**Kick-off: palm-sized FPV hovercraft**

We need a small radio-controlled hovercraft that its driver steers through an on-board camera. We will sell it to hobby shops, whose customers already race small indoor quadcopters and want something for the living-room floor. Plan for 3,000 a year. This is a cheap product, so cost weighs heavily in every choice.

**Use**
- Smooth, hard, dry indoor floors at 10 to 30 °C. It need not cross carpets or door sills.
- Mostly part throttle, with full throttle in bursts of a few seconds.
- It must steer from a standstill and survive running into skirting boards.

**Limits**
- At most 110 mm wide, 150 mm long and 60 mm high, with everything that sticks out.
- At most 40 g, ready to drive.
- 3.8 V nominal supply, charged outside the craft on chargers that customers own. Full-throttle draw about 18 W.
- 3.6 minutes (0.06 h) of driving per charge.
- Control reach of 25 m indoors at 2.4 GHz.

**It must fit**
- Our stock camera with its 25 mW, 5.8 GHz transmitter: 3 g, 13.9 mm wide, 12 mm high and 5 mm deep over its boards. The lens reaches 8.3 mm ahead of them and the aerial stands 26.5 mm above. It takes 0.3 A at 3.3 to 5.5 V, and its harness plugs in from the side.
- The control electronics will also sell as a spare for our small quadcopters, so keep their 26 x 26 mm hole pattern for M2 screws.

**Safety and service**
- Loss of signal must stop the craft.
- The owner changes the energy store without tools, and disconnecting it must cut all power.
- Wearing drive parts should be of sizes that hobby shops stock for small quadcopters.

Processes and suppliers are open.

The designer's answer:

Sizes are in millimetres. The origin is on the floor under the centre line, 2 aft of the centre of the decks' circles, with y pointing aft and z up.

**What the brief comes down to**

I aim for 35 g before the propeller cages, a weight of 0.34 N. The floor is smooth, so a thin air gap will do. The hard cases are bumps, motor heat and the current through the battery plug.

**1. Float on a rigid rim, without a skirt**

A flexible skirt would cross sills, which nobody asks for, and adds a fiddly part. A flat foam rim encloses a cavity of about 70 cm², so the cushion needs 0.34 N / 0.0070 m² = 49 Pa. Across two 31 mm fan discs that is 49 Pa x 15 cm² = 0.07 N, a fifth of the weight. I expect a gap of about 1 mm, to be tested.

**2. Two small lift fans, not one large one**

One fan of equal disc area would be 44 mm across, in a well of about 48 mm on the centre line. The cell would have to start some 12 mm farther aft and would then overhang the decks' stern. Two fans at x = ±22.3 leave the centre free, and with opposite hands their torques cancel.

**3. Steer with two thrust propellers**

One propeller with a rudder saves a 1.9 g motor but adds a servo and linkage, and it steers only under thrust. Two propellers steer by unequal thrust, also from standstill. They stand on fins with their axes about 42 apart and 36 above the floor. The blades clear the deck by about 3 and the lift propellers by about 10. The switches cannot reverse a motor, so each pair has one clockwise and one anticlockwise motor.

**4. One motor size for all four axes**

The 6 x 15 coreless motor with a 0.8 shaft is a hobby-shop spare and drives the propeller directly. It gives 0.7 mN m per ampere.

| Axis | Needs | Motor gives |
|---|---|---|
| Lift, hovering | 0.55 A, 0.39 mN m | 0.7 rated, 1.7 peak |
| Thrust, full | 1 A, 0.7 mN m | 0.7 rated, 1.7 peak |

Stalled, it takes 2.5 A at 3.7 V, so its resistance is about 1.5 ohm. Hovering makes 0.55² x 1.5 = 0.45 W of heat, an estimated 25 K on the can. If the propeller cages bring the craft to 40 g, that becomes 0.55 x 40 / 35 = 0.63 A, 0.59 W and some 33 K. Full throttle makes 1.5 W, so it is for bursts only. The motor's own sleeve bearings carry the propeller.

**5. Build the hull from flat foam**

A thermoformed shell would still need motor mounts and a bumper. EVA foam is all three. The hull is a 5 mm rim under three 4 mm decks, each level stepping inward. The rim's bow is 1.4 ahead of the lens, so it meets the wall first.

- The lower two decks each leave three 6.5 wide spokes and a 16.5 hub in a 35 well. The 5.8 seat squeezes a can that is 6.4 over its tape wrap.
- In the top deck the wells break out through the edge. A rib on the 9.6 wide strip between them makes that strip about three times as stiff.
- Each 4 mm fin has a 28 long tab in the base deck and is glued to the top deck's side. Even if all 3.7 W became air power, thrust stays below 0.3 N. At the root that is 0.3 x 27 = 8 N mm on a 4 x 28 section, or 0.015 MPa.

**6. Hang the controller in the cavity**

On the deck, the 29 wide board would cover the cell, which has to lift out. Under the tail the board lies in a bay cut in the base deck, in moving air. It keeps the 26 x 26 holes but sits on 2 mm foam tape. A 6 x 15 pad behind the USB socket spreads a 25 N plug pull to 0.28 MPa on average. The pull acts about 3.5 off the pad's centre, so one edge sees more, and the tape's hold has to be tested.

**7. Size the battery path for 4.9 A**

Four motors at 1 A and 0.9 A for the electronics make 4.9 A. A common 2 A plug is out. The BT2.0 pair carries 9 A, the 250 mAh cell gives 7.5 A steadily, and the main fuse is 7 A. The 11.4 wide cell is gripped in a 10.6 slot. Its plug lies beneath its head, under a hatch. Lifting the cell draws the pair out on a spare loop of lead, and parting it cuts everything.

**8. Route wires without clips**

- Thrust leads run down the fins and through 4 x 6.5 holes in the two upper decks.
- Lift leads leave through a gap in each skid and follow a spoke.
- Camera wires drop through a 3 mm slot and run aft under the base deck, held by a foam pad.
- The receiver aerial is a 31 mm wire, a quarter wave at 2.4 GHz.

**Making, at 3,000 a year**

- *Foam and PET pieces:* steel-rule die cutting. Every piece is a flat outline with square edges, and webs stay 2 mm or wider.
- *Propellers:* 12,000 a year justify injection moulds for PA6, one form for each hand. The blades do not overlap seen along the axis, so the mould opens straight.
- *Controller and light board:* FR4, etched, placed and reflowed.
- *Motor wraps:* strips of cloth tape.
- *Bought:* motors, camera, cell, plugs, sockets, wire and the charging adapter.

**Assembly**

1. Glue base, middle and top decks onto the rim, then the rib, fins and skids.
2. Solder sockets, aerial and leads to the controller at the bench. Feed its battery socket and its light and camera plugs through the hull and tape it under the tail, then stick the camera wires up under the base deck with their pad.
3. Wrap the motors and press on propellers of the matching hand, backing up the cap so that the foam never takes the force.
4. Feed the motor plugs through. Push the thrust motors to the ends of their slots and the lift motors down onto their skids.
5. Plug in the motors, then glue on the bay cover.
6. Fit the light board and the camera.
7. Join the battery pair above the deck, lower it through the hatch and press in the cell.

For service, a lift motor twists free of its dab of glue, and its plug can be reached from below.

**Check against the brief**

| Target | Verdict |
|---|---|
| 110 x 150 x 60 | Met: 98 x 135 x 51, with 9 of height left for the propeller cages |
| 40 g | To be weighed with the propeller cages; an estimated 35 g without them |
| 3.8 V, about 18 W | Met: 4.9 A x 3.8 V = 18.6 W |
| 3.6 minutes | To be tested with the cages on, and at 10 °C, where the cell gives less: 0.25 Ah / 4.0 A = 3.75 minutes at 35 g, but 0.25 Ah / 4.16 A = 3.6 minutes at 40 g, with lift at hover and thrust full |
| Camera fit and supply | Met: 22 wide pocket, 5 V |
| 26 x 26 holes for M2 | Met: 2.2 holes |
| Steering from standstill | Met by unequal thrust; response to be tested |
| Reach of 25 m; stop on signal loss | To be tested |
| Tool-free cell change that cuts power | Met without the propeller cages if the thrust blades are first turned aside, as they sweep to 11.3 apart and the cell is 11.4 wide; the cell's way out past them is still to be worked out |
| Charging on customers' own chargers | Met only if the charger has a 4.35 V setting for a full charge; an adapter in the box, not in the model yet, is to join the BT2.0 plug to the common PH2.0 outlet |
| Stocked drive sizes | Met: 6 x 15 motor, 31 mm propeller |
| Bumps; heat at 30 °C | To be tested |
| Fingers safe from the blades | Missed until the propeller cages are worked out |
| Low cost | Not costed; parts, tooling and labour have to be priced for 3,000 a year before release |

**Trade-offs and open points**

- The propellers have no guards, and the craft has no brake or reverse. Bare blades can cut a child's fingers, so before release each propeller needs a finger-proof cage that comes off for a propeller or motor change and still lets the cell lift out. The four cages must stay within the 5 g left, and the thrust they cost has to be tested. Still to be worked out are their hold on the soft foam, a way out for the 11.4 wide cell past thrust blades that turn 11.3 apart, and grilles for the lift wells, whose 9 wide openings let a finger in from below.
- The motor plugs run at their 1 A rating at 3.7 V, and above it on a freshly charged cell or in a stall. Either the controller must cap full throttle at 1 A a motor, or the plugs must be of a higher rating. A stalled motor makes 2.5² x 1.5 = 9.4 W of heat in its foam and doesn't blow the 7 A fuse. So the controller needs a stall cut-off, which isn't in the model yet: ten times a second it lets each motor that is under throttle coast for 1 ms and reads the voltage that it generates. A stalled motor gives none at any throttle, and after three such readings in a row it stays off until the driver disarms. A motor at zero throttle isn't judged, so a resting thrust motor stays ready to steer. In 0.3 s on a freshly charged cell a stalled motor takes up 4.35² / 1.5 x 0.3 = 3.8 J, which warms its 0.31 g of copper by 32 K at most. The cut-off has to be tested before release, at part throttle too.
- Thrust acts high up, so the bow may dip and touch at full throttle. The trim has to be worked out from measured thrust and the centre of gravity; if the bow touches, full thrust must come down, as the light socket leaves the cell only 2 of room to move aft.
- The wire openings leak cushion air: about 1.3 cm² before the wires fill them, against 3.2 cm² for a 1 mm gap. If the craft floats too low, they must be closed round the wires with foam.
- The USB shell is only about 1.3 off the floor. The socket isn't drawn yet, so this height has to be confirmed, and a shorter socket chosen if the rim gives that much in a bump.
- The battery housings' sizes are estimates; measure samples before ordering dies.

design.py (build123d, millimetres) builds the pieces and their assembly, and ends with product, the parts list, where each made piece names the folder of its shop programs. Its other words: bodies: what moves as one, the first standing still; joins: how the copies of a body hold; joints: a tree, each at 0 in the pose drawn; cables: drawn only; order: each copy with the way it comes from, and how far; show: about six seconds of the product at work; yearly: how many are made in a year; spec: the ratings, loads, sizes and flows of such a product; drives: what moves each axis; tools: tool points with their payload. Part 1 of 2:

FILE: design.py
"""Palm-sized foam FPV hovercraft: two lift fans in a stepped saucer, two tractor propellers on swept fins. The bow points to -y; port is +x."""

import functools
import math

from build123d import *


# Foam hull: four levels of black EVA sheet
FOAM = 4  # decks, rib and fins
RIM_T = 5
BASE_Z = RIM_T
MIDDLE_Z = BASE_Z + FOAM
TOP_Z = MIDDLE_Z + FOAM
DECK_Z = TOP_Z + FOAM
SAUCER_Y = -2  # centre of the three decks' circles
RIM_R, RIM_Y, RIM_TAIL_W, RIM_STERN, RIM_CORNER = 49, -1, 69, 78, 10
CUSHION_R, CUSHION_TAIL_W, CUSHION_STERN, CUSHION_CORNER = 41, 55, 73, 6  # air cavity inside the rim
BASE_R, BASE_TAIL_W, BASE_STERN, BASE_CORNER, BASE_NECK = 46.5, 61, 76, 7, 8
MIDDLE_R, MIDDLE_TAIL_W = 43, 42.6
TOP_R, TOP_TAIL_W = 35, 42
STERN = 71  # of the middle and top decks
EDGE_R = 1.5  # outer corners of the decks
TIP_R = 0.5  # pointed corners
POCKET_W, POCKET_REAR, POCKET_R = 22, -21.5, 2.5  # camera pocket, open to the bow
WIRE_SLOT_W, WIRE_SLOT_FRONT = 3, -32
WIRE_SLOT_REAR = -17
LEAD_HOLE_X, LEAD_HOLE_Y, LEAD_HOLE_W, LEAD_HOLE_L = 17, 52, 4, 6.5  # thrust motor leads
STERN_HOLE_X, STERN_HOLE_Y, STERN_HOLE_D = 14.5, 66.5, 3  # a pair in the top deck
BAY_W, BAY_FRONT, BAY_REAR, BAY_CORNER, BAY_REAR_CORNER = 37, 22, 70, 9, 6  # bay in the base deck for the controller and the spare battery lead
HATCH_W, HATCH_FRONT = 19, 58  # opening in the middle deck under the cell's head: the battery and light plugs come up through it
FILM_T = 0.5  # PET sheet of the bay cover and the skids
COVER_W, COVER_FRONT, COVER_REAR = 42, 61, 72.5  # floor of the bay's after end
TONGUE_W, TONGUE_FRONT = 8, 53.5  # it reaches forward under the unfused battery pads

# Lift wells
LIFT_X, LIFT_Y = 22.3, 3
WELL_D = 35
SPOKE_W, SPOKE_HUB_D, SPOKE_R = 6.5, 16.5, 2
SPOKES = 3
SEAT_D = 5.8  # the foam grips the wrapped can
SKID_D, SKID_T, SKID_GAP = 14, 3, 4.5  # a foam ring with a gap for the leads, and a sole on which the motor bottoms
SKID_Z = BASE_Z - SKID_T

# Bridge rib
RIB_L, RIB_END_H, RIB_H = 22, 3, 8.5

# Fins: y along the hull, v up the fin from the base deck
FIN_X, FIN_LEAN = 23.5, 5
FIN_ROOT_FRONT, FIN_ROOT_REAR = 42, 70
FIN_HEEL_V = 9
FIN_NOTCH, FIN_KNEE, FIN_TIP = (54.5, 24.5), (75.5, 28), (85.5, 41.5)
FIN_BROW, FIN_CHIN, FIN_BELLY = (33, 34), (33, 22), (36.5, 10)
FIN_BROW_R = 3
THRUST_Y, THRUST_V, THRUST_TILT = 31, 27, 5  # front face of the thrust motors; the nose points down
FIN_SLOT_W = 5.8  # the slot is 2 mm less deep than the motor is long: the cap stops on its end, which sets the propeller clear of the fin

# Coreless motor 6 x 15: front face on z = 0, shaft toward +z
MOTOR_D, MOTOR_L, SHAFT_D, SHAFT_OUT = 6, 15, 0.8, 4.5
CAN_L, CAN_WALL, CAN_EDGE_R = 14, 0.25, 0.4
TUBE_D, TUBE_BORE, TUBE_NOSE, TUBE_END = 2, 1.6, 0.3, -10.2
SLEEVE_L, SLEEVE_BORE = 1.4, 0.84
SLEEVE_PROUD = 0.2  # the inner sleeve stands out of the tube, and its face takes the propeller's pull
MAGNET_D, MAGNET_L = 4.2, 9.2
COIL_D, COIL_BORE, COIL_TOP, COIL_END = 5.2, 4.5, -0.8, -11.6
DISC_T, COMMUTATOR_D, COMMUTATOR_END, SEGMENTS = 1, 1.5, -13.1, 3
CAP_SPIGOT, SHAFT_END = 0.6, -13.7
BRUSH_T, BRUSH_H, BRUSH_Z = 0.1, 0.6, -12.5
TERMINAL_X, TERMINAL_D, TERMINAL_END = 1.5, 0.5, -14.6  # the posts end inside the nylon cap
LEAD_WAY_D, LEAD_Z = 0.6, -14.4  # the insulated leads leave through the cap's side, toward -y
PLUS_POST = {"CW": -1, "CCW": 1}  # the side of the post that takes the plug's pin 1; it sets the rotation, seen from the shaft's end
WRAP_T, WRAP_L = 0.2, 13
LIFT_Z = SKID_Z + MOTOR_L  # front face of the lift motors

# Propeller: underside of the hub on z = 0
PROP_D, BLADES = 31, 4
HUB_D, HUB_SHOULDER, HUB_H, HUB_WALL, HUB_TIP_D = 6.5, 5, 8.8, 0.7, 1
HUB_DRAFT = 0.5
BOSS_D, BORE_D, BORE_LEAD = 2.3, 0.9, 0.15
CRUSH_D, CRUSH_RIBS = 0.72, 3  # flats in the bore that crush on the 0.8 mm motor shaft
PROP_GAP = 0.5  # from the can to the hub
BLADE_BACK = -2  # the trailing edge is straight
BLADE_EDGE_T = 0.45
# radius, leading edge's y and z, trailing edge's z, camber, thickness along the axis; the blades are about 0.7 thick
BLADE = [(1.8, 2.1, 4.6, 0.4, 0.4, 1.0), (3.5, 3.1, 4.6, 0.45, 0.45, 0.95), (5.5, 3.8, 4.5, 0.55, 0.5, 0.9),
         (8, 4.1, 4.1, 0.65, 0.5, 0.85), (11.5, 3.3, 3.3, 0.9, 0.35, 0.75), (15.8, 1.9, 2.55, 1.3, 0.15, 0.7)]

# Cell: 1S LiHV stick, 250 mAh
CELL_W, CELL_T, CELL_L, CELL_HEAD_L, CELL_FRONT = 11.4, 6, 46, 4.5, 15.5
CELL_SLOT_W = 10.6  # as cut: the cell spreads it, and the foam grips with about 10 N
CELL_SEAM_T, CELL_SEAL_L = 0.6, 1.5
# BT2.0 battery pair: two gold-plated 1.0 mm banana contacts, 9 A steady; the housings' sizes are estimates
BT_PITCH, BT_PIN_D, BT_PIN_L = 2, 1, 3.5
BT_W, BT_T, BT_WALL, BT_KEY, BT_LEAD = 6.2, 3.6, 0.5, 1.2, 0.3  # two cut corners key the pair
BT_SOCKET_L, BT_PLUG_L, BT_DEPTH = 6.5, 6.5, 4
BT_PAIR_L = BT_SOCKET_L - BT_DEPTH + BT_PLUG_L
BT_Y = 64.6  # the pair lies loose across the bay cover, under the cell's head
SPARE_X, SPARE_FRONT, SPARE_REAR = -17.5, 58.5, 69.3  # outside of the battery lead's loop: 36 mm pay out, and the pair comes 20 mm clear of the deck

# Camera with its video transmitter: the lens looks along -y
CAMERA_W, CAMERA_H, CAMERA_BOARD_T, CAMERA_STACK = 13.9, 12, 0.8, 4.2
CAMERA_Y = -40.3  # front of the sensor board
CAMERA_TAPE_T, CAMERA_TAPE_L = 0.5, 9  # one pad lies under the camera, a second holds its harness off the floor
BACKREST_W, BACKREST_H, BACKREST_T = 11, 6, 5  # foam block glued to the transmitter's back and the pocket's floor
LENS_PAD_L = 4  # foam pad under the lens holder
HOLDER_W, HOLDER_L, HOLDER_D, HOLDER_NECK = 8, 2, 7.6, 1.6
LENS_D, LENS_BARREL_D, LENS_HOOD_L, LENS_L, LENS_RECESS_D, GLASS_D = 10, 6.4, 3.2, 8.3, 8, 4
WHIP_X, COAX_D, COAX_L, COLLAR_D, COLLAR_L, WHIP_D, WHIP_L = -4.5, 1.8, 14, 2.3, 2.5, 1.6, 12.5
CAMERA_Z = MIDDLE_Z + CAMERA_TAPE_T + CAMERA_H / 2
CAMERA_BACK = CAMERA_Y + CAMERA_STACK + CAMERA_BOARD_T
# 4-way JST SH harness plug, 1.0 mm pitch
SH_PITCH, SH_W, SH_T, SH_L, SH_WALL, SH_DEPTH, SH_OUT = 1, 6, 2.9, 4.25, 0.4, 3, 1
SH_X, SH_Z = 1.8, 2.8
BUTTON_L, BUTTON_W, BUTTON_H = 2.4, 1.2, 0.5  # channel button

# Controller, under the tail with its sockets facing the floor
BOARD_W, BOARD_T, BOARD_HOLES, BOARD_HOLE_D, BOARD_EAR_D = 29, 0.8, 26, 2.2, 5.4  # 26 x 26 mm micro quadcopter pattern
BOARD_Y = 42
BOARD_TAB_W, BOARD_TAB_END, BOARD_CORNER = 8.4, 19.3, 1  # the battery lead comes in on a tab, through the fuses and the cut-off
BOARD_TAPE_W, BOARD_TAPE_T = 5, 2
USB_X, USB_Y = 11.8, -3
USB_TAPE_W, USB_TAPE_L, USB_TAPE_X, USB_TAPE_Y = 6, 15, 15, -1.5  # a land and a pad behind the USB socket take the plug's pull, 0.3 MPa at 25 N
# Molex PicoBlade 53048 sockets and 51021 plugs, 1.25 mm pitch
PICO_PITCH, PICO_W, PICO_H, PICO_BACK, PICO_MOUTH, PICO_WALL, PICO_DEPTH, PICO_OUT = 1.25, 4.25, 3.5, 1.05, 4.45, 0.45, 3, 0.95
PICO_PIN_D, PICO_HOLE_D = 0.4, 0.5
SOCKETS = [(-6.5, -9.8, 180), (6.5, -9.8, 180), (-6.5, 9.8, 0), (6.5, 9.8, 0)]  # on the board: port and starboard lift, port and starboard thrust
SUPPLY_PADS, SUPPLY_HOLE_D = [(-2, 17.3), (2, 17.3)], 1  # plus, minus
CAMERA_PADS = [(x, -13) for x in (-2.4, -0.8, 0.8, 2.4)]  # video in, ground, 5 V, video out
LIGHT_PADS = [(-13, y) for y in (7.2, 5.6, 4)]  # 5 V, ground, data
AERIAL_PAD = (-13, -8.5)
AERIAL_D, AERIAL_DROP, AERIAL_OUT, AERIAL_AFT, AERIAL_BEND = 0.5, 2.7, 10, 20, 2  # a quarter wave at 2.4 GHz, 31 mm long
WIRE_HOLE_D = 0.6
PLUG_GRIP = 0.03

# Light board across the stern
LIGHT_L, LIGHT_H, LIGHT_T, LIGHT_CORNER = 29, 8, 1, 1
LIGHT_TAPE_L, LIGHT_TAPE_H, LIGHT_TAPE_T, LIGHT_TAPE_X = 7, 6, 0.5, 10.5
LIGHT_PINS, LIGHT_SOCKET = 3, (2.2, -0.5)  # PicoBlade socket on its back, mouth up: data, 5 V, ground

ON_FLOOR = (Align.CENTER, Align.CENTER, Align.MIN)
HANGING = (Align.CENTER, Align.CENTER, Align.MAX)
FROM_FRONT = (Align.CENTER, Align.MIN)
SIDES = (-1, 1)


def corners(sketch, test):
    """The corners of a sketch whose distance from the centre line and y pass the test."""
    return [v for v in sketch.vertices() if test(abs(v.X), v.Y)]


def near(a, b):
    return abs(a - b) < 0.01


def keyhole(radius, centre_y, tail_w, stern, corner, neck):
    """The plan of each level: a saucer and a tail."""
    with BuildSketch() as plan:
        with Locations(Location((0, centre_y), 90)):
            Circle(radius)
        Rectangle(tail_w, stern, align=FROM_FRONT)
        fillet(corners(plan, lambda x, y: near(y, stern)), corner)
        if neck:
            fillet(corners(plan, lambda x, y: near(x, tail_w / 2) and y < stern / 2 + 1), neck)
    return plan.sketch


def air_openings():
    """Both lift wells: three sectors between the spokes, and the motor's seat."""
    with BuildSketch() as well:
        with Locations(Rot(0, 0, -90)):
            Circle(WELL_D / 2)
            Circle(SPOKE_HUB_D / 2, mode=Mode.SUBTRACT)
        with PolarLocations(WELL_D / 4, SPOKES, -90):
            Rectangle(WELL_D / 2 + 1, SPOKE_W, mode=Mode.SUBTRACT)
        fillet(corners(well, lambda x, y: near(math.hypot(x, y), WELL_D / 2)), SPOKE_R)
        fillet(corners(well, lambda x, y: near(math.hypot(x, y), SPOKE_HUB_D / 2)), TIP_R)
        Circle(SEAT_D / 2)
    with BuildSketch() as both:
        with Locations((-LIFT_X, LIFT_Y), (LIFT_X, LIFT_Y)):
            add(well.sketch)
    return both.sketch


def upper_deck(radius, tail_w, slot_w, slot_front):
    """What the middle and top decks share: the camera pocket, the slot to the stern and the lead holes."""
    with BuildSketch() as plan:
        add(keyhole(radius, SAUCER_Y, tail_w, STERN, EDGE_R, 0))
        with Locations((0, POCKET_REAR - radius / 2)):
            RectangleRounded(POCKET_W, radius, POCKET_R, mode=Mode.SUBTRACT)
        fillet(corners(plan, lambda x, y: near(x, POCKET_W / 2) and y < POCKET_REAR - 2 * POCKET_R), EDGE_R)
        with Locations((0, slot_front)):
            Rectangle(slot_w, STERN, align=FROM_FRONT, mode=Mode.SUBTRACT)
        fillet(corners(plan, lambda x, y: near(x, slot_w / 2) and near(y, slot_front)), TIP_R)
        with Locations((0, LEAD_HOLE_Y)), GridLocations(2 * LEAD_HOLE_X, 0, 2, 1):
            RectangleRounded(LEAD_HOLE_W, LEAD_HOLE_L, TIP_R, mode=Mode.SUBTRACT)
    return plan.sketch


def make_cushion_rim():
    with BuildPart() as rim:
        with BuildSketch():
            add(keyhole(RIM_R, RIM_Y, RIM_TAIL_W, RIM_STERN, RIM_CORNER, EDGE_R))
            add(keyhole(CUSHION_R, LIFT_Y, CUSHION_TAIL_W, CUSHION_STERN, CUSHION_CORNER, CUSHION_CORNER), mode=Mode.SUBTRACT)
        extrude(amount=RIM_T)
    return rim.part


def make_base_deck():
    with BuildPart() as deck:
        with BuildSketch() as plan:
            add(keyhole(BASE_R, SAUCER_Y, BASE_TAIL_W, BASE_STERN, BASE_CORNER, BASE_NECK))
            add(air_openings(), mode=Mode.SUBTRACT)
            with Locations((0, (WIRE_SLOT_FRONT + WIRE_SLOT_REAR) / 2)):
                RectangleRounded(WIRE_SLOT_W, WIRE_SLOT_REAR - WIRE_SLOT_FRONT, TIP_R, mode=Mode.SUBTRACT)
            with Locations((0, (FIN_ROOT_FRONT + FIN_ROOT_REAR) / 2)), GridLocations(2 * FIN_X, 0, 2, 1):
                Rectangle(FOAM, FIN_ROOT_REAR - FIN_ROOT_FRONT, mode=Mode.SUBTRACT)
            with Locations((0, BAY_FRONT)):
                Rectangle(BAY_W, BAY_REAR - BAY_FRONT, align=FROM_FRONT, mode=Mode.SUBTRACT)
            fillet(corners(plan, lambda x, y: near(x, BAY_W / 2) and near(y, BAY_FRONT)), BAY_CORNER)
            fillet(corners(plan, lambda x, y: near(x, BAY_W / 2) and near(y, BAY_REAR)), BAY_REAR_CORNER)
        extrude(amount=FOAM)
    return deck.part


def make_middle_deck():
    with BuildPart() as deck:
        with BuildSketch():
            add(upper_deck(MIDDLE_R, MIDDLE_TAIL_W, HATCH_W, HATCH_FRONT))
            add(air_openings(), mode=Mode.SUBTRACT)
        extrude(amount=FOAM)
    return deck.part


def make_top_deck():
    with BuildPart() as deck:
        with BuildSketch() as plan:
            add(upper_deck(TOP_R, TOP_TAIL_W, CELL_SLOT_W, CELL_FRONT))
            fillet(corners(plan, lambda x, y: near(x, CELL_SLOT_W / 2) and near(y, STERN)), EDGE_R)
            with Locations((0, LIFT_Y)), GridLocations(2 * LIFT_X, 0, 2, 1):
                Circle(WELL_D / 2, mode=Mode.SUBTRACT)
            horns = corners(plan, lambda x, y: near(math.hypot(x, y - SAUCER_Y), TOP_R) and near(math.hypot(x - LIFT_X, y - LIFT_Y), WELL_D / 2))
            fillet(horns, TIP_R)
            Rectangle(FOAM, RIB_L, mode=Mode.SUBTRACT)
            with Locations((0, STERN_HOLE_Y)), GridLocations(2 * STERN_HOLE_X, 0, 2, 1):
                Circle(STERN_HOLE_D / 2, mode=Mode.SUBTRACT)
        extrude(amount=FOAM)
    return deck.part


def make_bridge_rib():
    """Lies flat: x along the hull, y up from the top deck."""
    with BuildPart() as rib:
        with BuildSketch() as side:
            with BuildLine():
                Polyline((-RIB_L / 2, RIB_END_H), (-RIB_L / 2, -FOAM), (RIB_L / 2, -FOAM), (RIB_L / 2, RIB_END_H))
                ThreePointArc((RIB_L / 2, RIB_END_H), (0, RIB_H), (-RIB_L / 2, RIB_END_H))
            make_face()
            fillet(side.vertices(), TIP_R)
        extrude(amount=FOAM)
    return rib.part


def make_fin():
    """Lies flat: x along the hull, y up from the base deck. The root is its tab."""
    with BuildPart() as fin:
        with BuildSketch() as side:
            with BuildLine():
                Polyline((FIN_ROOT_FRONT, 0), (FIN_ROOT_FRONT, -FOAM), (FIN_ROOT_REAR, -FOAM), (FIN_ROOT_REAR, FIN_HEEL_V),
                         FIN_NOTCH, FIN_KNEE, FIN_TIP, FIN_BROW, FIN_CHIN)
                ThreePointArc(FIN_CHIN, FIN_BELLY, (FIN_ROOT_FRONT, 0))
            make_face()
            fillet(side.vertices().sort_by_distance(FIN_BROW)[0], FIN_BROW_R)
            fillet([side.vertices().sort_by_distance(p)[0] for p in (FIN_NOTCH, FIN_KNEE, FIN_TIP)], TIP_R)
            with Locations(Location((THRUST_Y, THRUST_V), THRUST_TILT)):
                RectangleRounded(2 * MOTOR_L, FIN_SLOT_W, TIP_R, mode=Mode.SUBTRACT)
        extrude(amount=FOAM)
    return fin.part


def make_bay_cover():
    """Keeps the battery lead, its pads and its plug off the floor."""
    with BuildPart() as cover:
        with BuildSketch() as plan:
            with Locations((0, COVER_FRONT)):
                Rectangle(COVER_W, COVER_REAR - COVER_FRONT, align=FROM_FRONT)
            with Locations((0, TONGUE_FRONT)):
                Rectangle(TONGUE_W, COVER_REAR - TONGUE_FRONT, align=FROM_FRONT)
            fillet(plan.vertices(), TIP_R)
        extrude(amount=FILM_T)
    return cover.part


def make_skid_ring():
    """Stands round the lower end of a lift motor, with its gap toward -y."""
    with BuildPart() as skid:
        with BuildSketch() as plan:
            with Locations(Rot(0, 0, -90)):
                Circle(SKID_D / 2)
                Circle(MOTOR_D / 2 + WRAP_T, mode=Mode.SUBTRACT)
            Rectangle(SKID_GAP, SKID_D, align=(Align.CENTER, Align.MAX), mode=Mode.SUBTRACT)
            fillet(plan.vertices(), TIP_R)
        extrude(amount=SKID_T)
    return skid.part


def make_skid_sole():
    with BuildPart() as sole:
        with BuildSketch():
            Circle(SKID_D / 2)
        extrude(amount=FILM_T)
    return sole.part


def ring(outer, bore, top, bottom):
    with BuildPart() as part:
        with BuildSketch(Plane.XY.offset(bottom)):
            Circle(outer / 2)
            Circle(bore / 2, mode=Mode.SUBTRACT)
        extrude(amount=top - bottom)
    return part.part


def make_motor_can():
    with BuildPart() as can:
        Cylinder(MOTOR_D / 2, CAN_L, align=HANGING)
        fillet(can.edges().group_by(Axis.Z)[-1], CAN_EDGE_R)
        with Locations((0, 0, -CAN_EDGE_R)):
            Cylinder(MOTOR_D / 2 - CAN_WALL, CAN_L, align=HANGING, mode=Mode.SUBTRACT)
        Hole(TUBE_D / 2)
    return can.part


def make_motor_tube():
    return ring(TUBE_D, TUBE_BORE, TUBE_NOSE, TUBE_END)


def make_motor_bearing():
    return ring(TUBE_BORE, SLEEVE_BORE, SLEEVE_L, 0)


def make_motor_magnet():
    return ring(MAGNET_D, TUBE_D, TUBE_END + MAGNET_L, TUBE_END)


def make_motor_winding():
    return ring(COIL_D, COIL_BORE, COIL_TOP, COIL_END)


def make_motor_shaft():
    with BuildPart() as shaft:
        with Locations((0, 0, SHAFT_OUT)):
            Cylinder(SHAFT_D / 2, SHAFT_OUT - SHAFT_END, align=HANGING)
        chamfer(shaft.edges().filter_by(GeomType.CIRCLE), 0.1)
    return shaft.part


def make_motor_commutator():
    with BuildPart() as commutator:
        with Locations((0, 0, COMMUTATOR_END)):
            Cylinder(COMMUTATOR_D / 2, COIL_END - COMMUTATOR_END, align=ON_FLOOR)
            with PolarLocations(COMMUTATOR_D / 2, SEGMENTS):
                Box(0.3, 0.1, COIL_END - COMMUTATOR_END, align=ON_FLOOR, mode=Mode.SUBTRACT)
        with Locations((0, 0, COIL_END)):
            Cylinder(COIL_BORE / 2, DISC_T, align=ON_FLOOR)
        Hole(SHAFT_D / 2, MOTOR_L)
    return commutator.part


def make_motor_end_cap():
    """Closed at its end, so that nothing live is bare."""
    with BuildPart() as cap:
        with Locations((0, 0, -CAN_L)):
            Cylinder(MOTOR_D / 2, MOTOR_L - CAN_L, align=HANGING)
            Cylinder(MOTOR_D / 2 - CAN_WALL, CAP_SPIGOT, align=ON_FLOOR)
        chamfer(cap.edges().group_by(Axis.Z)[0], 0.2)
        with Locations((0, 0, SHAFT_END - 0.05)):
            Cylinder(SLEEVE_BORE / 2 + 0.1, CAP_SPIGOT, align=ON_FLOOR, mode=Mode.SUBTRACT)  # thrust seat
        with Locations((0, 0, TERMINAL_END)), PolarLocations(TERMINAL_X, 2):
            Cylinder(TERMINAL_D / 2, MOTOR_L, align=ON_FLOOR, mode=Mode.SUBTRACT)
        with BuildSketch(Plane.XZ):
            with Locations((0, LEAD_Z)), GridLocations(2 * TERMINAL_X, 0, 2, 1):
                Circle(LEAD_WAY_D / 2)
        extrude(amount=MOTOR_D, mode=Mode.SUBTRACT)
    return cap.part


def make_motor_brush():
    """A leaf that lies against the commutator, on the post that takes the lead."""
    with BuildPart() as brush:
        with Locations((TERMINAL_X, 0, BRUSH_Z + BRUSH_H / 2)):
            Cylinder(TERMINAL_D / 2, BRUSH_Z + BRUSH_H / 2 - TERMINAL_END, align=HANGING)
        slant = math.degrees(math.asin((COMMUTATOR_D / 2 + BRUSH_T / 2 + 0.01) / TERMINAL_X))
        with Locations(Location((TERMINAL_X, 0, BRUSH_Z), (0, 0, -slant))):
            Box(TERMINAL_X + 0.3, BRUSH_T, BRUSH_H, align=(Align.MAX, Align.CENTER, Align.CENTER))
    return brush.part


def make_motor_wrap():
    return ring(MOTOR_D + 2 * WRAP_T, MOTOR_D, WRAP_L, 0)


def hub_body(inset=0.0):
    """The spinner: a drafted barrel under a pointed dome."""
    foot, top = HUB_D / 2 - inset, HUB_H - inset
    shoulder = foot - HUB_SHOULDER * math.tan(math.radians(HUB_DRAFT))
    with BuildPart() as hub:
        with BuildSketch(Plane.XZ):
            with BuildLine():
                Polyline((HUB_TIP_D / 2, top), (0, top), (0, 0), (foot, 0), (shoulder, HUB_SHOULDER))
                TangentArc((shoulder, HUB_SHOULDER), (HUB_TIP_D / 2, top), tangent=(shoulder - foot, HUB_SHOULDER))
            make_face()
        revolve(axis=Axis.Z)
    return hub.part


@functools.cache
def make_propeller_ccw():
    """Turns anticlockwise, seen from the spinner, and blows toward -z."""
    with BuildPart() as blade:
        for radius, lead_y, lead_z, trail_z, camber, thick in BLADE:
            middle_y, middle_z, edge = (lead_y + BLADE_BACK) / 2, (lead_z + trail_z) / 2 + camber, BLADE_EDGE_T / 2
            with BuildSketch(Plane.YZ.offset(radius)):
                with BuildLine():
                    back = ThreePointArc((BLADE_BACK, trail_z + edge), (middle_y, middle_z + thick / 2), (lead_y, lead_z + edge))
                    face = ThreePointArc((lead_y, lead_z - edge), (middle_y, middle_z - thick / 2), (BLADE_BACK, trail_z - edge))
                    Line(back @ 1, face @ 0)
                    Line(face @ 1, back @ 0)
                make_face()
        loft()
        Cylinder(PROP_D / 2, HUB_H, rotation=(0, 0, 180), align=ON_FLOOR, mode=Mode.INTERSECT)
    with BuildPart() as propeller:
        add(hub_body())
        with PolarLocations(0, BLADES):
            add(blade.part)
        add(hub_body(HUB_WALL), mode=Mode.SUBTRACT)  # cored from below
        Cone(BOSS_D / 2 - 0.1, BOSS_D / 2, HUB_H - HUB_WALL, align=ON_FLOOR)
        with BuildSketch():
            Circle(BORE_D / 2)
            RegularPolygon(CRUSH_D / 2, CRUSH_RIBS, major_radius=False, mode=Mode.INTERSECT)
        extrude(amount=SHAFT_OUT - PROP_GAP, mode=Mode.SUBTRACT)  # the shaft's end stops on its floor
        Cone(BORE_D / 2 + BORE_LEAD, CRUSH_D / 2 - 0.05, 3 * BORE_LEAD, align=ON_FLOOR, mode=Mode.SUBTRACT)
    return propeller.part


def make_propeller_cw():
    with BuildPart() as propeller:
        add(mirror(make_propeller_ccw(), Plane.XZ, mode=Mode.PRIVATE))
    return propeller.part


def make_cell_pouch():
    """Underside on z = 0, front at y = 0."""
    with BuildPart() as pouch:
        with Locations((0, CELL_SEAL_L, 0)):
            Box(CELL_W - 2 * CELL_SEAM_T, CELL_L - CELL_SEAL_L, CELL_T, align=(Align.CENTER, Align.MIN, Align.MIN))
        fillet(pouch.faces().sort_by(Axis.Z)[-1].edges().group_by(Axis.Y)[:2][0] + pouch.faces().sort_by(Axis.Z)[-1].edges().filter_by(Axis.Y), 1)
        with Locations((0, CELL_L / 2, 0)), GridLocations(CELL_W - CELL_SEAM_T, 0, 2, 1):
            Box(CELL_SEAM_T, CELL_L, CELL_T - 0.8, align=ON_FLOOR)  # side seams, folded up
        with Locations((0, CELL_SEAL_L / 2, 0)):
            Box(CELL_W, CELL_SEAL_L, CELL_T - 2.5, align=ON_FLOOR)  # end seal
    return pouch.part


def make_cell_head():
    """The tabs, folded under polyimide tape."""
    with BuildPart() as head:
        with Locations((0, CELL_L + CELL_HEAD_L / 2, 0)):
            Box(CELL_W - 0.4, CELL_HEAD_L, CELL_T - 0.3, align=ON_FLOOR)
        chamfer(head.edges().filter_by(Axis.X).group_by(Axis.Z)[-1].sort_by(Axis.Y)[-1], 1, 2.5)
        fillet(head.edges().filter_by(Axis.Y).group_by(Axis.Z)[0], 0.5)
    return head.part


def bt_outline(inset=0, grip=0):
    """The keyed section of the BT2.0 housings."""
    with BuildSketch() as section:
        Rectangle(BT_W - 2 * inset + grip, BT_T - 2 * inset)
        chamfer(section.vertices().group_by(Axis.Y)[0], BT_KEY - inset / 2)
    return section.sketch


def make_battery_socket():
    """Two pins in a shroud whose mouth points to +z; the battery lead leaves at z = 0."""
    with BuildPart() as socket:
        extrude(bt_outline(), amount=BT_SOCKET_L)
        with BuildSketch(Plane.XY.offset(BT_SOCKET_L)):
            add(bt_outline(BT_WALL))
        extrude(amount=-BT_DEPTH, mode=Mode.SUBTRACT)
        with Locations((0, 0, BT_SOCKET_L - BT_DEPTH)), GridLocations(BT_PITCH, 0, 2, 1):
            Cylinder(BT_PIN_D / 2, BT_PIN_L, align=ON_FLOOR)
        fillet(socket.edges().filter_by(GeomType.CIRCLE).group_by(Axis.Z)[-1], BT_LEAD)
    return socket.part


def make_cell_plug():
    """Its nose, with the two contact sleeves, is on z = 0."""
    with BuildPart() as plug:
        extrude(bt_outline(BT_WALL, PLUG_GRIP), amount=BT_DEPTH)
        chamfer(plug.edges().group_by(Axis.Z)[0], BT_LEAD)
        with BuildSketch(Plane.XY.offset(BT_DEPTH)):
            add(bt_outline())
        extrude(amount=BT_PLUG_L - BT_DEPTH)  # finger grip
        with GridLocations(BT_PITCH, 0, 2, 1):
            Cylinder(BT_PIN_D / 2, BT_DEPTH, align=ON_FLOOR, mode=Mode.SUBTRACT)
    return plug.part


# The camera's pieces share one frame: x across, y up, z along the view, the sensor board's front on z = 0
def make_camera_sensor_board():
    with BuildPart() as board:
        with BuildSketch():
            RectangleRounded(CAMERA_W, CAMERA_H, 0.4)
        extrude(amount=-CAMERA_BOARD_T)
        with Locations((0, 0, -CAMERA_BOARD_T)):
            Box(6, 6, 0.9, align=HANGING)  # video processor
    return board.part


def make_camera_transmitter_board():
    with BuildPart() as board:
        with BuildSketch(Plane.XY.offset(-CAMERA_STACK)):
            RectangleRounded(CAMERA_W, CAMERA_H, 0.4)
            with Locations((-CAMERA_W / 2, CAMERA_H / 2)):
                Rectangle(5.5, 3, align=(Align.MIN, Align.CENTER))  # tab for the aerial
        extrude(amount=-CAMERA_BOARD_T)
        with Locations((-0.5, 0.5, -CAMERA_STACK)):
            Box(6, 6, 0.9, align=ON_FLOOR)  # 5.8 GHz transmitter
    return board.part


def make_camera_pins():
    """The header that joins the boards, and the solder joints of the harness socket and the aerial."""
    with BuildPart() as pins:
        with Locations((CAMERA_W / 2 - 0.9, -1.3, -CAMERA_BOARD_T)), GridLocations(0, 1.27, 1, 4):
            Cylinder(0.25, CAMERA_STACK - CAMERA_BOARD_T, align=HANGING)
        with Locations((-CAMERA_W / 2 + 0.9, -3, -CAMERA_BOARD_T)), GridLocations(0, 1.27, 1, 2):
            Cylinder(0.25, CAMERA_STACK - CAMERA_BOARD_T, align=HANGING)
        with Locations((CAMERA_W / 2 - 1.3, -1.3, 0)), GridLocations(0.9, 1.27, 2, 4):
            Cone(0.35, 0.15, 0.4, align=ON_FLOOR)
        with Locations((4.2, CAMERA_H / 2 - 1, -CAMERA_STACK)), GridLocations(SH_PITCH, 0, 4, 1):
            Box(0.55, 1.3, 0.4, align=ON_FLOOR)
        with Locations((WHIP_X, CAMERA_H / 2 + 0.6, -CAMERA_STACK)), GridLocations(COAX_D + 1.4, 0, 2, 1):
            Cone(0.8, 0.45, 0.9, align=ON_FLOOR)
    return pins.part


def make_camera_chip_parts():
    with BuildPart() as parts:
        with Locations(*[(x, CAMERA_H / 2 - 1.1, 0) for x in (-5.7, -2.6, 5)]):
            Box(1.6, 0.9, 0.8, align=ON_FLOOR)
        with Locations((0.9, CAMERA_H / 2 - 1, 0)), GridLocations(1.1, 0, 3, 1):
            Box(0.5, 1, 0.4, align=ON_FLOOR)
        with Locations((-0.8, CAMERA_H / 2 - 1, -CAMERA_STACK)), GridLocations(1.2, 0, 4, 1):
            Box(0.5, 1, 0.4, align=ON_FLOOR)
        with Locations((0.5, CAMERA_H / 2 - 0.9, -CAMERA_BOARD_T)):
            Box(2.5, 1.6, 0.7, align=HANGING)  # crystal
    return parts.part


def make_camera_lens():
    with BuildPart() as lens:
        with BuildSketch():
            RectangleRounded(HOLDER_W, HOLDER_W, 0.8)
        extrude(amount=HOLDER_L)
        Cylinder(HOLDER_D / 2, HOLDER_L + HOLDER_NECK, align=ON_FLOOR)
        Cylinder(LENS_BARREL_D / 2, LENS_L, align=ON_FLOOR)
        with Locations((0, 0, LENS_L)):
            Cylinder(LENS_D / 2, LENS_HOOD_L, align=HANGING)
        chamfer(lens.edges().filter_by(GeomType.CIRCLE).group_by(SortBy.RADIUS)[-1], 0.25)
        with Locations((0, 0, LENS_L)):
            Cylinder(LENS_RECESS_D / 2, 1, align=HANGING, mode=Mode.SUBTRACT)
    return lens.part


def make_camera_glass():
    with BuildPart() as glass:
        with BuildSketch(Plane.XZ.shift_origin((0, 0, LENS_L - 1))):
            with BuildLine():
                Polyline((0, 0.9), (0, 0), (LENS_RECESS_D / 2, 0), (LENS_RECESS_D / 2, 0.6), (GLASS_D / 2 + 0.8, 0.3), (GLASS_D / 2, 0.3))
                TangentArc((0, 0.9), (GLASS_D / 2, 0.3), tangent=(1, 0))
            make_face()
        revolve(axis=Axis.Z)
    return glass.part


WHIP_FOOT = Plane((WHIP_X, CAMERA_H / 2, -CAMERA_STACK + COAX_D / 2), z_dir=(0, 1, 0))


def make_camera_coax():
    with BuildPart() as coax:
        with Locations(WHIP_FOOT):
            Cylinder(COAX_D / 2, COAX_L, align=ON_FLOOR)
            Box(COAX_D, COAX_D, 1.5, align=HANGING)  # solder joint
        with Locations(WHIP_FOOT.offset(COAX_L)):
            Cylinder(COLLAR_D / 2, COLLAR_L, align=HANGING)
    return coax.part


def make_camera_whip():
    with BuildPart() as whip:
        with Locations(WHIP_FOOT.offset(COAX_L)):
            Cylinder(WHIP_D / 2, WHIP_L, align=ON_FLOOR)  # a quarter wave of bare dielectric
        fillet(whip.edges().group_by(Axis.Y)[-1], 0.3)
    return whip.part


def make_camera_socket():
    """On the transmitter's back, with its mouth to port."""
    with BuildPart() as socket:
        with Locations((SH_X, SH_Z, -CAMERA_STACK - CAMERA_BOARD_T - SH_T / 2)):
            Box(SH_L, SH_W, SH_T, align=(Align.MIN, Align.CENTER, Align.CENTER))
            with Locations((SH_L, 0, 0)):
                Box(SH_DEPTH, SH_W - 2 * SH_WALL, SH_T - 2 * SH_WALL, align=(Align.MAX, Align.CENTER, Align.CENTER), mode=Mode.SUBTRACT)
    return socket.part


def make_camera_button():
    with BuildPart() as button:
        with BuildSketch(Plane((SH_X + SH_L / 2, SH_Z + SH_W / 2, -CAMERA_STACK - CAMERA_BOARD_T - SH_T / 2), x_dir=(1, 0, 0), z_dir=(0, 1, 0))):
            RectangleRounded(BUTTON_L, BUTTON_W, 0.2)
        extrude(amount=BUTTON_H)
    return button.part


def make_camera_plug():
    with BuildPart() as plug:
        with Locations((SH_X + SH_L, SH_Z, -CAMERA_STACK - CAMERA_BOARD_T - SH_T / 2)):
            Box(SH_DEPTH, SH_W - 2 * SH_WALL + PLUG_GRIP, SH_T - 2 * SH_WALL, align=(Align.MAX, Align.CENTER, Align.CENTER))
            Box(SH_OUT, SH_W, SH_T - 2 * SH_WALL, align=(Align.MIN, Align.CENTER, Align.CENTER))
    return plug.part


def pad(length, width, thickness):
    with BuildPart() as foam:
        with BuildSketch():
            RectangleRounded(length, width, TIP_R)
        extrude(amount=thickness)
    return foam.part


def make_camera_tape():
    """Lies under both boards, with a tongue under the lens pad."""
    with BuildPart() as tape:
        with BuildSketch() as plan:
            with Locations((0, CAMERA_TAPE_L / 2)):
                Rectangle(CAMERA_W, CAMERA_TAPE_L - LENS_PAD_L, align=(Align.CENTER, Align.MAX))
            Rectangle(HOLDER_W, CAMERA_TAPE_L)
            fillet(plan.vertices(), TIP_R)
        extrude(amount=CAMERA_TAPE_T)
    return tape.part


def make_camera_backrest():
    return pad(BACKREST_W, BACKREST_H, BACKREST_T)


def make_lens_pad():
    return pad(HOLDER_W, LENS_PAD_L, (CAMERA_H - HOLDER_W) / 2)


def make_usb_tape():
    return pad(USB_TAPE_W, USB_TAPE_L, BOARD_TAPE_T)


def make_controller_tape():
    return pad(BOARD_TAPE_W, BOARD_TAPE_W, BOARD_TAPE_T)


def make_light_tape():
    return pad(LIGHT_TAPE_L, LIGHT_TAPE_H, LIGHT_TAPE_T)


def make_controller():
    with BuildPart() as board:
        with BuildSketch() as plan:
            Rectangle(BOARD_W, BOARD_W)
            Rectangle(BOARD_TAB_W, BOARD_TAB_END, align=FROM_FRONT)
            with GridLocations(BOARD_HOLES, BOARD_HOLES, 2, 2):
                Circle(BOARD_EAR_D / 2)
            with Locations((USB_TAPE_X, USB_TAPE_Y)):
                Rectangle(USB_TAPE_W, USB_TAPE_L)
            fillet(corners(plan, lambda x, y: near(max(x, abs(y)), BOARD_W / 2) or near(y, BOARD_TAB_END) or near(x, USB_TAPE_X + USB_TAPE_W / 2)), BOARD_CORNER)
            with GridLocations(BOARD_HOLES, BOARD_HOLES, 2, 2):
                Circle(BOARD_HOLE_D / 2, mode=Mode.SUBTRACT)
        extrude(amount=BOARD_T)
        with Locations(*[(x, y) for x, y, turn in SOCKETS]), GridLocations(PICO_PITCH, 0, 2, 1):
            Hole(PICO_HOLE_D / 2)
        with Locations(*SUPPLY_PADS):
            Hole(SUPPLY_HOLE_D / 2)
        with Locations(*CAMERA_PADS, *LIGHT_PADS, AERIAL_PAD):
            Hole(WIRE_HOLE_D / 2)
    return board.part


def make_receiver_aerial():
    """Stands in its pad at the origin, then runs outboard and aft in the cushion cavity."""
    z = BOARD_T + AERIAL_DROP
    with BuildPart() as aerial:
        with BuildLine() as path:
            FilletPolyline((0, 0, -0.3), (0, 0, z), (-AERIAL_OUT, 0, z), (-AERIAL_OUT, AERIAL_AFT, z), radius=AERIAL_BEND)
        with BuildSketch(Plane.XY.offset(-0.3)):
            Circle(AERIAL_D / 2)
        sweep(path=path.wire())
    return aerial.part


def pico_socket(pins, board_t):
    """Stands on z = 0 with its pins at y = 0, pin 1 toward +x, and its mouth toward +y."""
    width = PICO_W + (pins - 2) * PICO_PITCH
    with BuildPart() as socket:
        with Locations((0, -PICO_BACK, 0)):
            Box(width, PICO_BACK + PICO_MOUTH, PICO_H, align=(Align.CENTER, Align.MIN, Align.MIN))
        with Locations((0, PICO_MOUTH, PICO_H / 2)):
            Box(width - 2 * PICO_WALL, PICO_DEPTH, PICO_H - 2 * PICO_WALL, align=(Align.CENTER, Align.MAX, Align.CENTER), mode=Mode.SUBTRACT)
            with Locations((0, 0, PICO_H / 2)):
                Box(1, PICO_DEPTH, 2 * PICO_WALL, align=(Align.CENTER, Align.MAX, Align.CENTER), mode=Mode.SUBTRACT)  # keyway
        with GridLocations(PICO_PITCH, 0, pins, 1):
            Cylinder(PICO_PIN_D / 2, board_t + 0.7, align=HANGING)
    return socket.part


def pico_plug(pins):
    width = PICO_W + (pins - 2) * PICO_PITCH
    with BuildPart() as plug:
        with Locations((0, PICO_MOUTH, PICO_H / 2)):
            Box(width - 2 * PICO_WALL + PLUG_GRIP, PICO_DEPTH, PICO_H - 2 * PICO_WALL, align=(Align.CENTER, Align.MAX, Align.CENTER))
            Box(width, PICO_OUT, PICO_H - 2 * PICO_WALL, align=(Align.CENTER, Align.MIN, Align.CENTER))
            with Locations((0, 0, PICO_H / 2 - PICO_WALL)):
                Box(0.9, PICO_DEPTH - 0.5, PICO_WALL, align=(Align.CENTER, Align.MAX, Align.MIN))  # key
    return plug.part


def make_motor_socket():
    return pico_socket(2, BOARD_T)


def make_motor_plug():
    return pico_plug(2)


def make_light_socket():
    return pico_socket(LIGHT_PINS, LIGHT_T)


def make_light_plug():
    return pico_plug(LIGHT_PINS)


def make_light_board():
    with BuildPart() as board:
        with BuildSketch():
            RectangleRounded(LIGHT_L, LIGHT_H, LIGHT_CORNER)
        extrude(amount=LIGHT_T)
        with Locations(LIGHT_SOCKET), GridLocations(PICO_PITCH, 0, LIGHT_PINS, 1):
            Hole(PICO_HOLE_D / 2)
    return board.part

# Places
UPRIGHT = Plane.YZ.location * Pos(0, 0, -FOAM / 2)  # a flat piece stood along the hull
FIN_ROOTS = [Pos(side * FIN_X, 0, MIDDLE_Z) * Rot(0, -side * FIN_LEAN, 0) for side in SIDES]
MOTORS = [Pos(side * LIFT_X, LIFT_Y, LIFT_Z) * Rot(0, 0, -side * 120) for side in SIDES]
MOTORS += [root * Pos(0, THRUST_Y, THRUST_V) * Rot(90 + THRUST_TILT, 0, 0) * Rot(0, 0, -side * 90) for side, root in zip(SIDES, FIN_ROOTS)]
AXES = ["starboard lift", "port lift", "starboard thrust", "port thrust"]
HANDS = ["CCW", "CW", "CW", "CCW"]  # of each axis's motor and propeller
CW_MOTORS, CCW_MOTORS = ([motor for motor, hand in zip(MOTORS, HANDS) if hand == wanted] for wanted in ("CW", "CCW"))
BLADE_ANGLES = [-97.5, 144.5, -50, -90]
PROPELLERS = [motor * Pos(0, 0, PROP_GAP) * Rot(0, 0, angle) for motor, angle in zip(MOTORS, BLADE_ANGLES)]
CAMERA = Pos(0, CAMERA_Y, CAMERA_Z) * Rot(90, 0, 0)
CELL = Pos(0, CELL_FRONT, TOP_Z)
BOARD = Pos(0, BOARD_Y, MIDDLE_Z - BOARD_TAPE_T) * Rot(0, 180, 0)
SOCKET_PLACES = [BOARD * Pos(x, y, BOARD_T) * Rot(0, 0, turn) for x, y, turn in (SOCKETS[k] for k in (1, 0, 3, 2))]
LIGHT = Pos(0, STERN + LIGHT_TAPE_T, MIDDLE_Z + LIGHT_H / 2) * Rot(90, 0, 0) * Rot(0, 180, 0)
LIGHT_PLUG = LIGHT * Pos(*LIGHT_SOCKET) * Rot(0, 180, 0)
PAIR = Plane((-BT_PAIR_L / 2, BT_Y, BASE_Z + BT_T / 2), x_dir=(0, -1, 0), z_dir=(1, 0, 0)).location

if __name__ == "__main__":
    fin, wrap, controller_tape, light_tape, camera_tape = make_fin(), make_motor_wrap(), make_controller_tape(), make_light_tape(), make_camera_tape()
    can, tube, bearing, magnet, cap, brush = make_motor_can(), make_motor_tube(), make_motor_bearing(), make_motor_magnet(), make_motor_end_cap(), make_motor_brush()
    shaft, commutator, winding = make_motor_shaft(), make_motor_commutator(), make_motor_winding()
    ccw, cw, socket, plug = make_propeller_ccw(), make_propeller_cw(), make_motor_socket(), make_motor_plug()
    skid_ring, skid_sole = make_skid_ring(), make_skid_sole()
    assembly = Compound(children=[
        Pos(0, 0, 0) * make_cushion_rim(),  # Cushion rim-1
        Pos(0, 0, BASE_Z) * make_base_deck(),  # Base deck-1
        Pos(0, 0, MIDDLE_Z) * make_middle_deck(),  # Middle deck-1
        Pos(0, 0, TOP_Z) * make_top_deck(),  # Top deck-1
        Pos(0, 0, DECK_Z) * UPRIGHT * make_bridge_rib(),  # Bridge rib-1
        *[root * UPRIGHT * fin for root in FIN_ROOTS],  # Fin
        Pos(0, 0, BASE_Z - FILM_T) * make_bay_cover(),  # Bay cover-1
        *[motor * Pos(0, 0, -MOTOR_L) * skid_ring for motor in MOTORS[:2]],  # Skid ring
        *[motor * Pos(0, 0, -MOTOR_L - FILM_T) * skid_sole for motor in MOTORS[:2]],  # Skid sole
        *[motor * can for motor in CW_MOTORS],  # Motor can
        *[motor * tube for motor in CW_MOTORS],  # Motor tube
        *[motor * Pos(0, 0, z) * bearing for motor in CW_MOTORS for z in (TUBE_NOSE - SLEEVE_L, TUBE_END - SLEEVE_PROUD)],  # Motor bearing
        *[motor * magnet for motor in CW_MOTORS],  # Motor magnet
        *[motor * cap for motor in CW_MOTORS],  # Motor end cap
        *[motor * Rot(0, 0, turn) * brush for motor in CW_MOTORS for turn in (0, 180)],  # Motor brush
        *[motor * shaft for motor in CW_MOTORS],  # Motor shaft
        *[motor * commutator for motor in CW_MOTORS],  # Motor commutator
        *[motor * winding for motor in CW_MOTORS],  # Motor winding
        *[motor * can for motor in CCW_MOTORS],  # Motor can CCW
        *[motor * tube for motor in CCW_MOTORS],  # Motor tube CCW
        *[motor * Pos(0, 0, z) * bearing for motor in CCW_MOTORS for z in (TUBE_NOSE - SLEEVE_L, TUBE_END - SLEEVE_PROUD)],  # Motor bearing CCW
        *[motor * magnet for motor in CCW_MOTORS],  # Motor magnet CCW
        *[motor * cap for motor in CCW_MOTORS],  # Motor end cap CCW
        *[motor * Rot(0, 0, turn) * brush for motor in CCW_MOTORS for turn in (0, 180)],  # Motor brush CCW
        *[motor * shaft for motor in CCW_MOTORS],  # Motor shaft CCW
        *[motor * commutator for motor in CCW_MOTORS],  # Motor commutator CCW
        *[motor * winding for motor in CCW_MOTORS],  # Motor winding CCW
        *[motor * Pos(0, 0, -CAN_L) * wrap for motor in MOTORS],  # Motor wrap
        PROPELLERS[0] * ccw,  # Propeller CCW-1
        PROPELLERS[1] * cw,  # Propeller CW-1
        PROPELLERS[2] * cw,  # Propeller CW-2
        PROPELLERS[3] * ccw,  # Propeller CCW-2
        BOARD * make_controller(),  # Controller-1
        *[BOARD * Pos(x * BOARD_HOLES / 2, y * BOARD_HOLES / 2, -BOARD_TAPE_T) * controller_tape for x in SIDES for y in SIDES],  # Controller tape
        BOARD * Pos(USB_TAPE_X, USB_TAPE_Y, -BOARD_TAPE_T) * make_usb_tape(),  # USB tape-1
        BOARD * Pos(*AERIAL_PAD) * make_receiver_aerial(),  # Receiver aerial-1
        *[place * socket for place in SOCKET_PLACES],  # Motor socket
        *[place * plug for place in SOCKET_PLACES],  # Motor plug
        LIGHT * make_light_board(),  # Light board-1
        LIGHT_PLUG * make_light_socket(),  # Light socket-1
        LIGHT_PLUG * make_light_plug(),  # Light plug-1
        *[LIGHT * Pos(side * LIGHT_TAPE_X, 0, -LIGHT_TAPE_T) * light_tape for side in SIDES],  # Light tape
        Pos(0, CAMERA_BACK - CAMERA_TAPE_L / 2, MIDDLE_Z) * camera_tape,  # Camera tape-1
        Pos(0, LIFT_Y, BASE_Z - CAMERA_TAPE_T) * Rot(0, 0, 90) * camera_tape,  # Camera tape-2
        Pos(0, CAMERA_BACK, MIDDLE_Z + BACKREST_H / 2) * Rot(-90, 0, 0) * make_camera_backrest(),  # Camera backrest-1
        Pos(0, CAMERA_Y - LENS_PAD_L / 2, MIDDLE_Z + CAMERA_TAPE_T) * make_lens_pad(),  # Lens pad-1
        CAMERA * make_camera_sensor_board(),  # Camera sensor board-1
        CAMERA * make_camera_transmitter_board(),  # Camera transmitter board-1
        CAMERA * make_camera_pins(),  # Camera pins-1
        CAMERA * make_camera_chip_parts(),  # Camera chip parts-1
        CAMERA * make_camera_lens(),  # Camera lens-1
        CAMERA * make_camera_glass(),  # Camera glass-1
        CAMERA * make_camera_coax(),  # Camera coax-1
        CAMERA * make_camera_whip(),  # Camera whip-1
        CAMERA * make_camera_socket(),  # Camera socket-1
        CAMERA * make_camera_button(),  # Camera button-1
        CAMERA * make_camera_plug(),  # Camera plug-1
        CELL * make_cell_pouch(),  # Cell pouch-1
        CELL * make_cell_head(),  # Cell head-1
        PAIR * make_battery_socket(),  # Battery socket-1
        PAIR * Pos(0, 0, BT_SOCKET_L - BT_DEPTH) * make_cell_plug(),  # Cell plug-1
    ])


def made(folder, material, finish):
    return {"folder": folder, "material": material, "finish": finish}


def bought(name, material, finish, grams):
    return {"bought": name, "material": material, "finish": finish, "grams": grams}


def spot(place, x=0, y=0, z=0):
    return (place * Pos(x, y, z)).position


def numbers(vector):
    return [round(v, 3) for v in vector]


def wire(d, colour, *path):
    """A wire along straight runs from corner to corner, with each corner bent as widely as its runs allow."""
    path = [Vector(p) for p in path]
    runs = [b - a for a, b in zip(path, path[1:])]
    halves = [0, *(math.tan(math.radians(a.get_angle(b)) / 2) for a, b in zip(runs, runs[1:])), 0]
    room = [0.98 * run.length / max(a + b, 0.001) for run, a, b in zip(runs, halves, halves[1:])]
    through = [(path[0], runs[0])]
    for k in range(1, len(runs)):
        lead = halves[k] * min(room[k - 1], room[k], WIRE_BEND * d)
        for way, run in ((-1, runs[k - 1]), (1, runs[k])):
            point = path[k] + run.normalized() * way * lead
            if (point - through[-1][0]).length > d / 2 and (point - path[-1]).length > d / 2:
                through.append((point, run))
    through.append((path[-1], runs[-1]))
    return {"d": d, "finish": colour + " plastic", "through": [["hull", numbers(p), numbers(run.normalized())] for p, run in through]}


def motor_lead(k, pole):
    """From a post of motor k to its plug. pole is 1 for plus, which is pin 1 of every socket; the starboard pairs lie with a half twist."""
    side, motor, post = SIDES[k % 2], MOTORS[k], pole * PLUS_POST[HANDS[k]]
    start, colour = spot(motor, post * TERMINAL_X, 0, LEAD_Z), "white" if pole > 0 else "light grey"
    plug = spot(SOCKET_PLACES[k], pole * PICO_PITCH / 2, PICO_MOUTH + PICO_OUT, PICO_H / 2)
    if k < 2:  # out of the skid's gap and along the underside of the inboard spoke
        z = plug.Z - (pole > 0) * THIN_WIRE * 1.2
        return wire(THIN_WIRE, colour, start, spot(motor, post * TERMINAL_X, -SKID_D / 3, LEAD_Z), spot(motor, post * THIN_WIRE, -SKID_D * 2 / 3, z - LIFT_Z),
                    (plug.X, LIFT_Y + 9 + side * pole * THIN_WIRE / 2, z), plug)
    upper, lane, z = -side * post * LANE, -side * pole * LANE, COVER_RUN_Z  # down the fin, through both decks and round the controller
    x, y, turn = side * (LEAD_HOLE_X - 0.6 - lane), LEAD_HOLE_Y - 2.2 + upper, plug.Y + 4.5 - lane
    return wire(THIN_WIRE, colour, start, spot(motor, post * TERMINAL_X, -MOTOR_D / 2 - 2 - upper, LEAD_Z), (x, y, DECK_Z + 2), (x, y, z), (x, turn, z), (plug.X, turn, z), plug)


def on_board(place, d):
    """Where a wire ends that lies flat on the controller's front, with its tinned end bent into a plated hole."""
    return spot(BOARD, *place, BOARD_T + d / 2)


def camera_wire(k, colour):
    """In a loop behind the camera, down through the pocket's slot and aft under the base deck."""
    start = spot(CAMERA, SH_X + SH_L + SH_OUT, SH_Z + (1.5 - k) * SH_PITCH, -CAMERA_STACK - CAMERA_BOARD_T - SH_T / 2)
    end = on_board(CAMERA_PADS[(0, 3, 2, 1)[k]], SIGNAL_WIRE)
    loop, behind, z = POCKET_W / 2 - 0.6 - k * 0.3, CAMERA_BACK + BACKREST_T + 0.8, start.Z - 6
    x, y = end.X / 2.3, POCKET_REAR - 1 - k * 0.7
    taped, reach = BASE_Z - CAMERA_TAPE_T - SIGNAL_WIRE / 2, CAMERA_W / 2
    return wire(SIGNAL_WIRE, colour, start, (loop, start.Y, start.Z), (loop, behind - k * 0.7, z), (x + 2.5, behind + 2, z), (x, y, z), (x, y, taped),
                (end.X, LIFT_Y - reach, taped), (end.X, BAY_FRONT + 0.5, taped), (end.X, end.Y - 3, end.Z), end)


def light_wire(pin, colour):
    """From the plug in a loop to port, down beside the socket and forward over the bay cover."""
    start = spot(LIGHT_PLUG, (2 - pin) * PICO_PITCH, PICO_MOUTH + PICO_OUT, PICO_H / 2)
    end = on_board(LIGHT_PADS[(2, 0, 1)[pin - 1]], SIGNAL_WIRE)
    top, foot, lane = LIGHT_RUNS[pin - 1]
    return wire(SIGNAL_WIRE, colour, start, (start.X, start.Y, top[2]), top, foot, (lane, foot[1] - 0.5, foot[2]), (lane, COVER_FRONT - 1, end.Z), (lane, end.Y + 1.5, end.Z), end)


def cell_lead(pole, colour):
    """Folded under the cell's head, then in a bow down to the plug."""
    end, z, x = spot(PAIR, pole * BT_PITCH / 2, 0, BT_PAIR_L), TOP_Z - CELL_WIRE / 2, HATCH_W / 2 - 1
    return wire(CELL_WIRE, colour, (-CELL_W / 4, end.Y - 1, z), (x, end.Y - 4, z), (x, end.Y, end.Z), end)


def battery_lead(pole, colour):
    """Lies on the controller's back, and in a spare loop on the starboard side of the bay."""
    start, end = spot(BOARD, *SUPPLY_PADS[pole < 0], -BATTERY_WIRE / 2), spot(PAIR, pole * BT_PITCH / 2)
    inside = (pole > 0) * BATTERY_WIRE
    x, front, rear = SPARE_X + inside, SPARE_FRONT + inside, SPARE_REAR - inside
    past = [(-1, start.Y + 1.5, start.Z), (-4, start.Y + 1.5, start.Z)] if pole > 0 else []  # plus passes aft of the minus pad
    return wire(BATTERY_WIRE, colour, start, *past, (SPARE_X / 2, front, start.Z), (x, front, start.Z), (x, rear, end.Z), (SPARE_X + 7.7 - inside / 2, rear, end.Z), (end.X - 2 - inside / 3, end.Y, end.Z), end)


def motor_copy(part, k, each=1, which=0):
    """A part of motor k. The parts of the anticlockwise motors end in CCW."""
    return f"Motor {part}{MOTOR_SUFFIX[HANDS[k]]}-{each * HANDS[:k].count(HANDS[k]) + which + 1}"


def rotor(k):
    return [motor_copy(part, k) for part in ("shaft", "commutator", "winding")]


def motor_parts(k):
    return [*(motor_copy(part, k) for part in ("can", "tube", "magnet", "end cap")), *(motor_copy(part, k, 2, n) for part in ("bearing", "brush") for n in (0, 1)), *rotor(k)]


def shaft_way(k):
    return numbers(MOTORS[k].z_axis.direction)


def drive_group(k):
    """The propeller is pressed on at the bench, with the motor's cap backed up, so that the foam never takes the force."""
    wrap = {"put": [f"Motor wrap-{k + 1}"], "in_place": "wound"}
    return {"group": AXES[k] + " drive", "steps": [{"put": motor_parts(k)}, wrap, {"put": [PROPELLER_COPIES[k]], "from": shaft_way(k), "travel": 8}]}


def copies(name, count):
    return [f"{name}-{n + 1}" for n in range(count)]


THIN_WIRE, SIGNAL_WIRE, CELL_WIRE, BATTERY_WIRE = 0.6, 0.8, 1, 1.3  # 30, 28, 26 and 24 AWG
WIRE_BEND = 5  # bend radius in diameters
LANE = 0.35  # from the middle of a pair of motor leads to each lead
COVER_RUN_Z = 3.9  # the thrust leads pass under the bay cover
# Each light wire: top and foot of its way down, and x of its run forward; below the deck
LIGHT_RUNS = [((4.7, 68.1, 20.4), (4.7, 68.2, 7), 11.6), ((3, 69.8, 21.3), (3, 68.4, 5.6), 13), ((1.8, 70.9, 22.2), (1.8, 69.2, 5.6), 14.4)]
UP, DOWN, FORE, AFT, PORT = [0, 0, 1], [0, 0, -1], [0, -1, 0], [0, 1, 0], [1, 0, 0]
PROPELLER_COPIES = [f"Propeller {hand}-{HANDS[:k].count(hand) + 1}" for k, hand in enumerate(HANDS)]
CAMERA_PARTS = [f"Camera {part}-1" for part in ("sensor board", "transmitter board", "pins", "chip parts", "lens", "glass", "coax", "whip", "socket", "button")]
EVA = "#2b2b2c rubber"
MOTOR = "615 coreless brushed motor, {} rotation, 6 x 15 mm, 0.8 mm shaft, 3.7 V, 1 A, 50000 rpm"
MOTOR_SUFFIX = {"CW": "", "CCW": " CCW"}
MOTOR_PARTS = {
    "can": ("steel, nickel plated", "nickel", 0.58),
    "tube": ("brass", "brass", 0.1),
    "bearing": ("sintered bronze", "bronze", 0.015),
    "magnet": ("neodymium magnet", "nickel", 0.73),
    "end cap": ("nylon", "black plastic", 0.03),
    "brush": ("phosphor bronze", "bronze", 0.005),
    "shaft": ("stainless steel", "steel", 0.07),
    "commutator": ("copper on nylon", "copper", 0.04),
    "winding": ("copper", "copper", 0.31),
}
CAMERA_UNIT = "FPV camera 700 TVL, 120 degrees, with 25 mW 5.8 GHz video transmitter, 3.3 to 5.5 V, 0.3 A"
CELL_UNIT = "lithium polymer stick cell 1S HV, 3.8 V, 250 mAh, 30C"

product = {
    "name": "Foam FPV hovercraft",
    "yearly": 3000,
    "pieces": {
        "Cushion rim": made("cushion_rim", "foam", EVA),
        "Base deck": made("base_deck", "foam", EVA),
        "Middle deck": made("middle_deck", "foam", EVA),
        "Top deck": made("top_deck", "foam", EVA),
        "Bridge rib": made("bridge_rib", "foam", EVA),
        "Fin": made("fin", "foam", EVA),
        "Bay cover": made("bay_cover", "PET", "black plastic"),
        "Skid ring": made("skid_ring", "foam", EVA),
        "Skid sole": made("skid_sole", "PET", "black plastic"),
        "Camera backrest": made("camera_backrest", "foam", EVA),
        "Lens pad": made("lens_pad", "foam", EVA),
        "Propeller CCW": made("propeller_ccw", "PA6", "#d3dc3c plastic"),
        "Propeller CW": made("propeller_cw", "PA6", "#d3dc3c plastic"),
        "Controller": made("controller", "FR4", "black plastic"),
        "Light board": made("light_board", "FR4", "black plastic"),
        "Motor wrap": made("motor_wrap", "fabric", "#c4b79a fabric"),
        "Controller tape": made("controller_tape", "foam", "dark grey foam"),
        "USB tape": made("usb_tape", "foam", "dark grey foam"),
        "Light tape": made("light_tape", "foam", "dark grey foam"),
        "Camera tape": made("camera_tape", "foam", EVA),
        **{f"Motor {part}{suffix}": bought(MOTOR.format(hand), *data) for hand, suffix in MOTOR_SUFFIX.items() for part, data in MOTOR_PARTS.items()},
        "Receiver aerial": bought("hook-up wire, 30 AWG, 31 mm", "tinned copper", "white plastic", 0.03),
        "Motor socket": bought("Molex PicoBlade 53048-0210 socket, 2 pins, 1.25 mm", "nylon, tinned brass", "white plastic", 0.06),
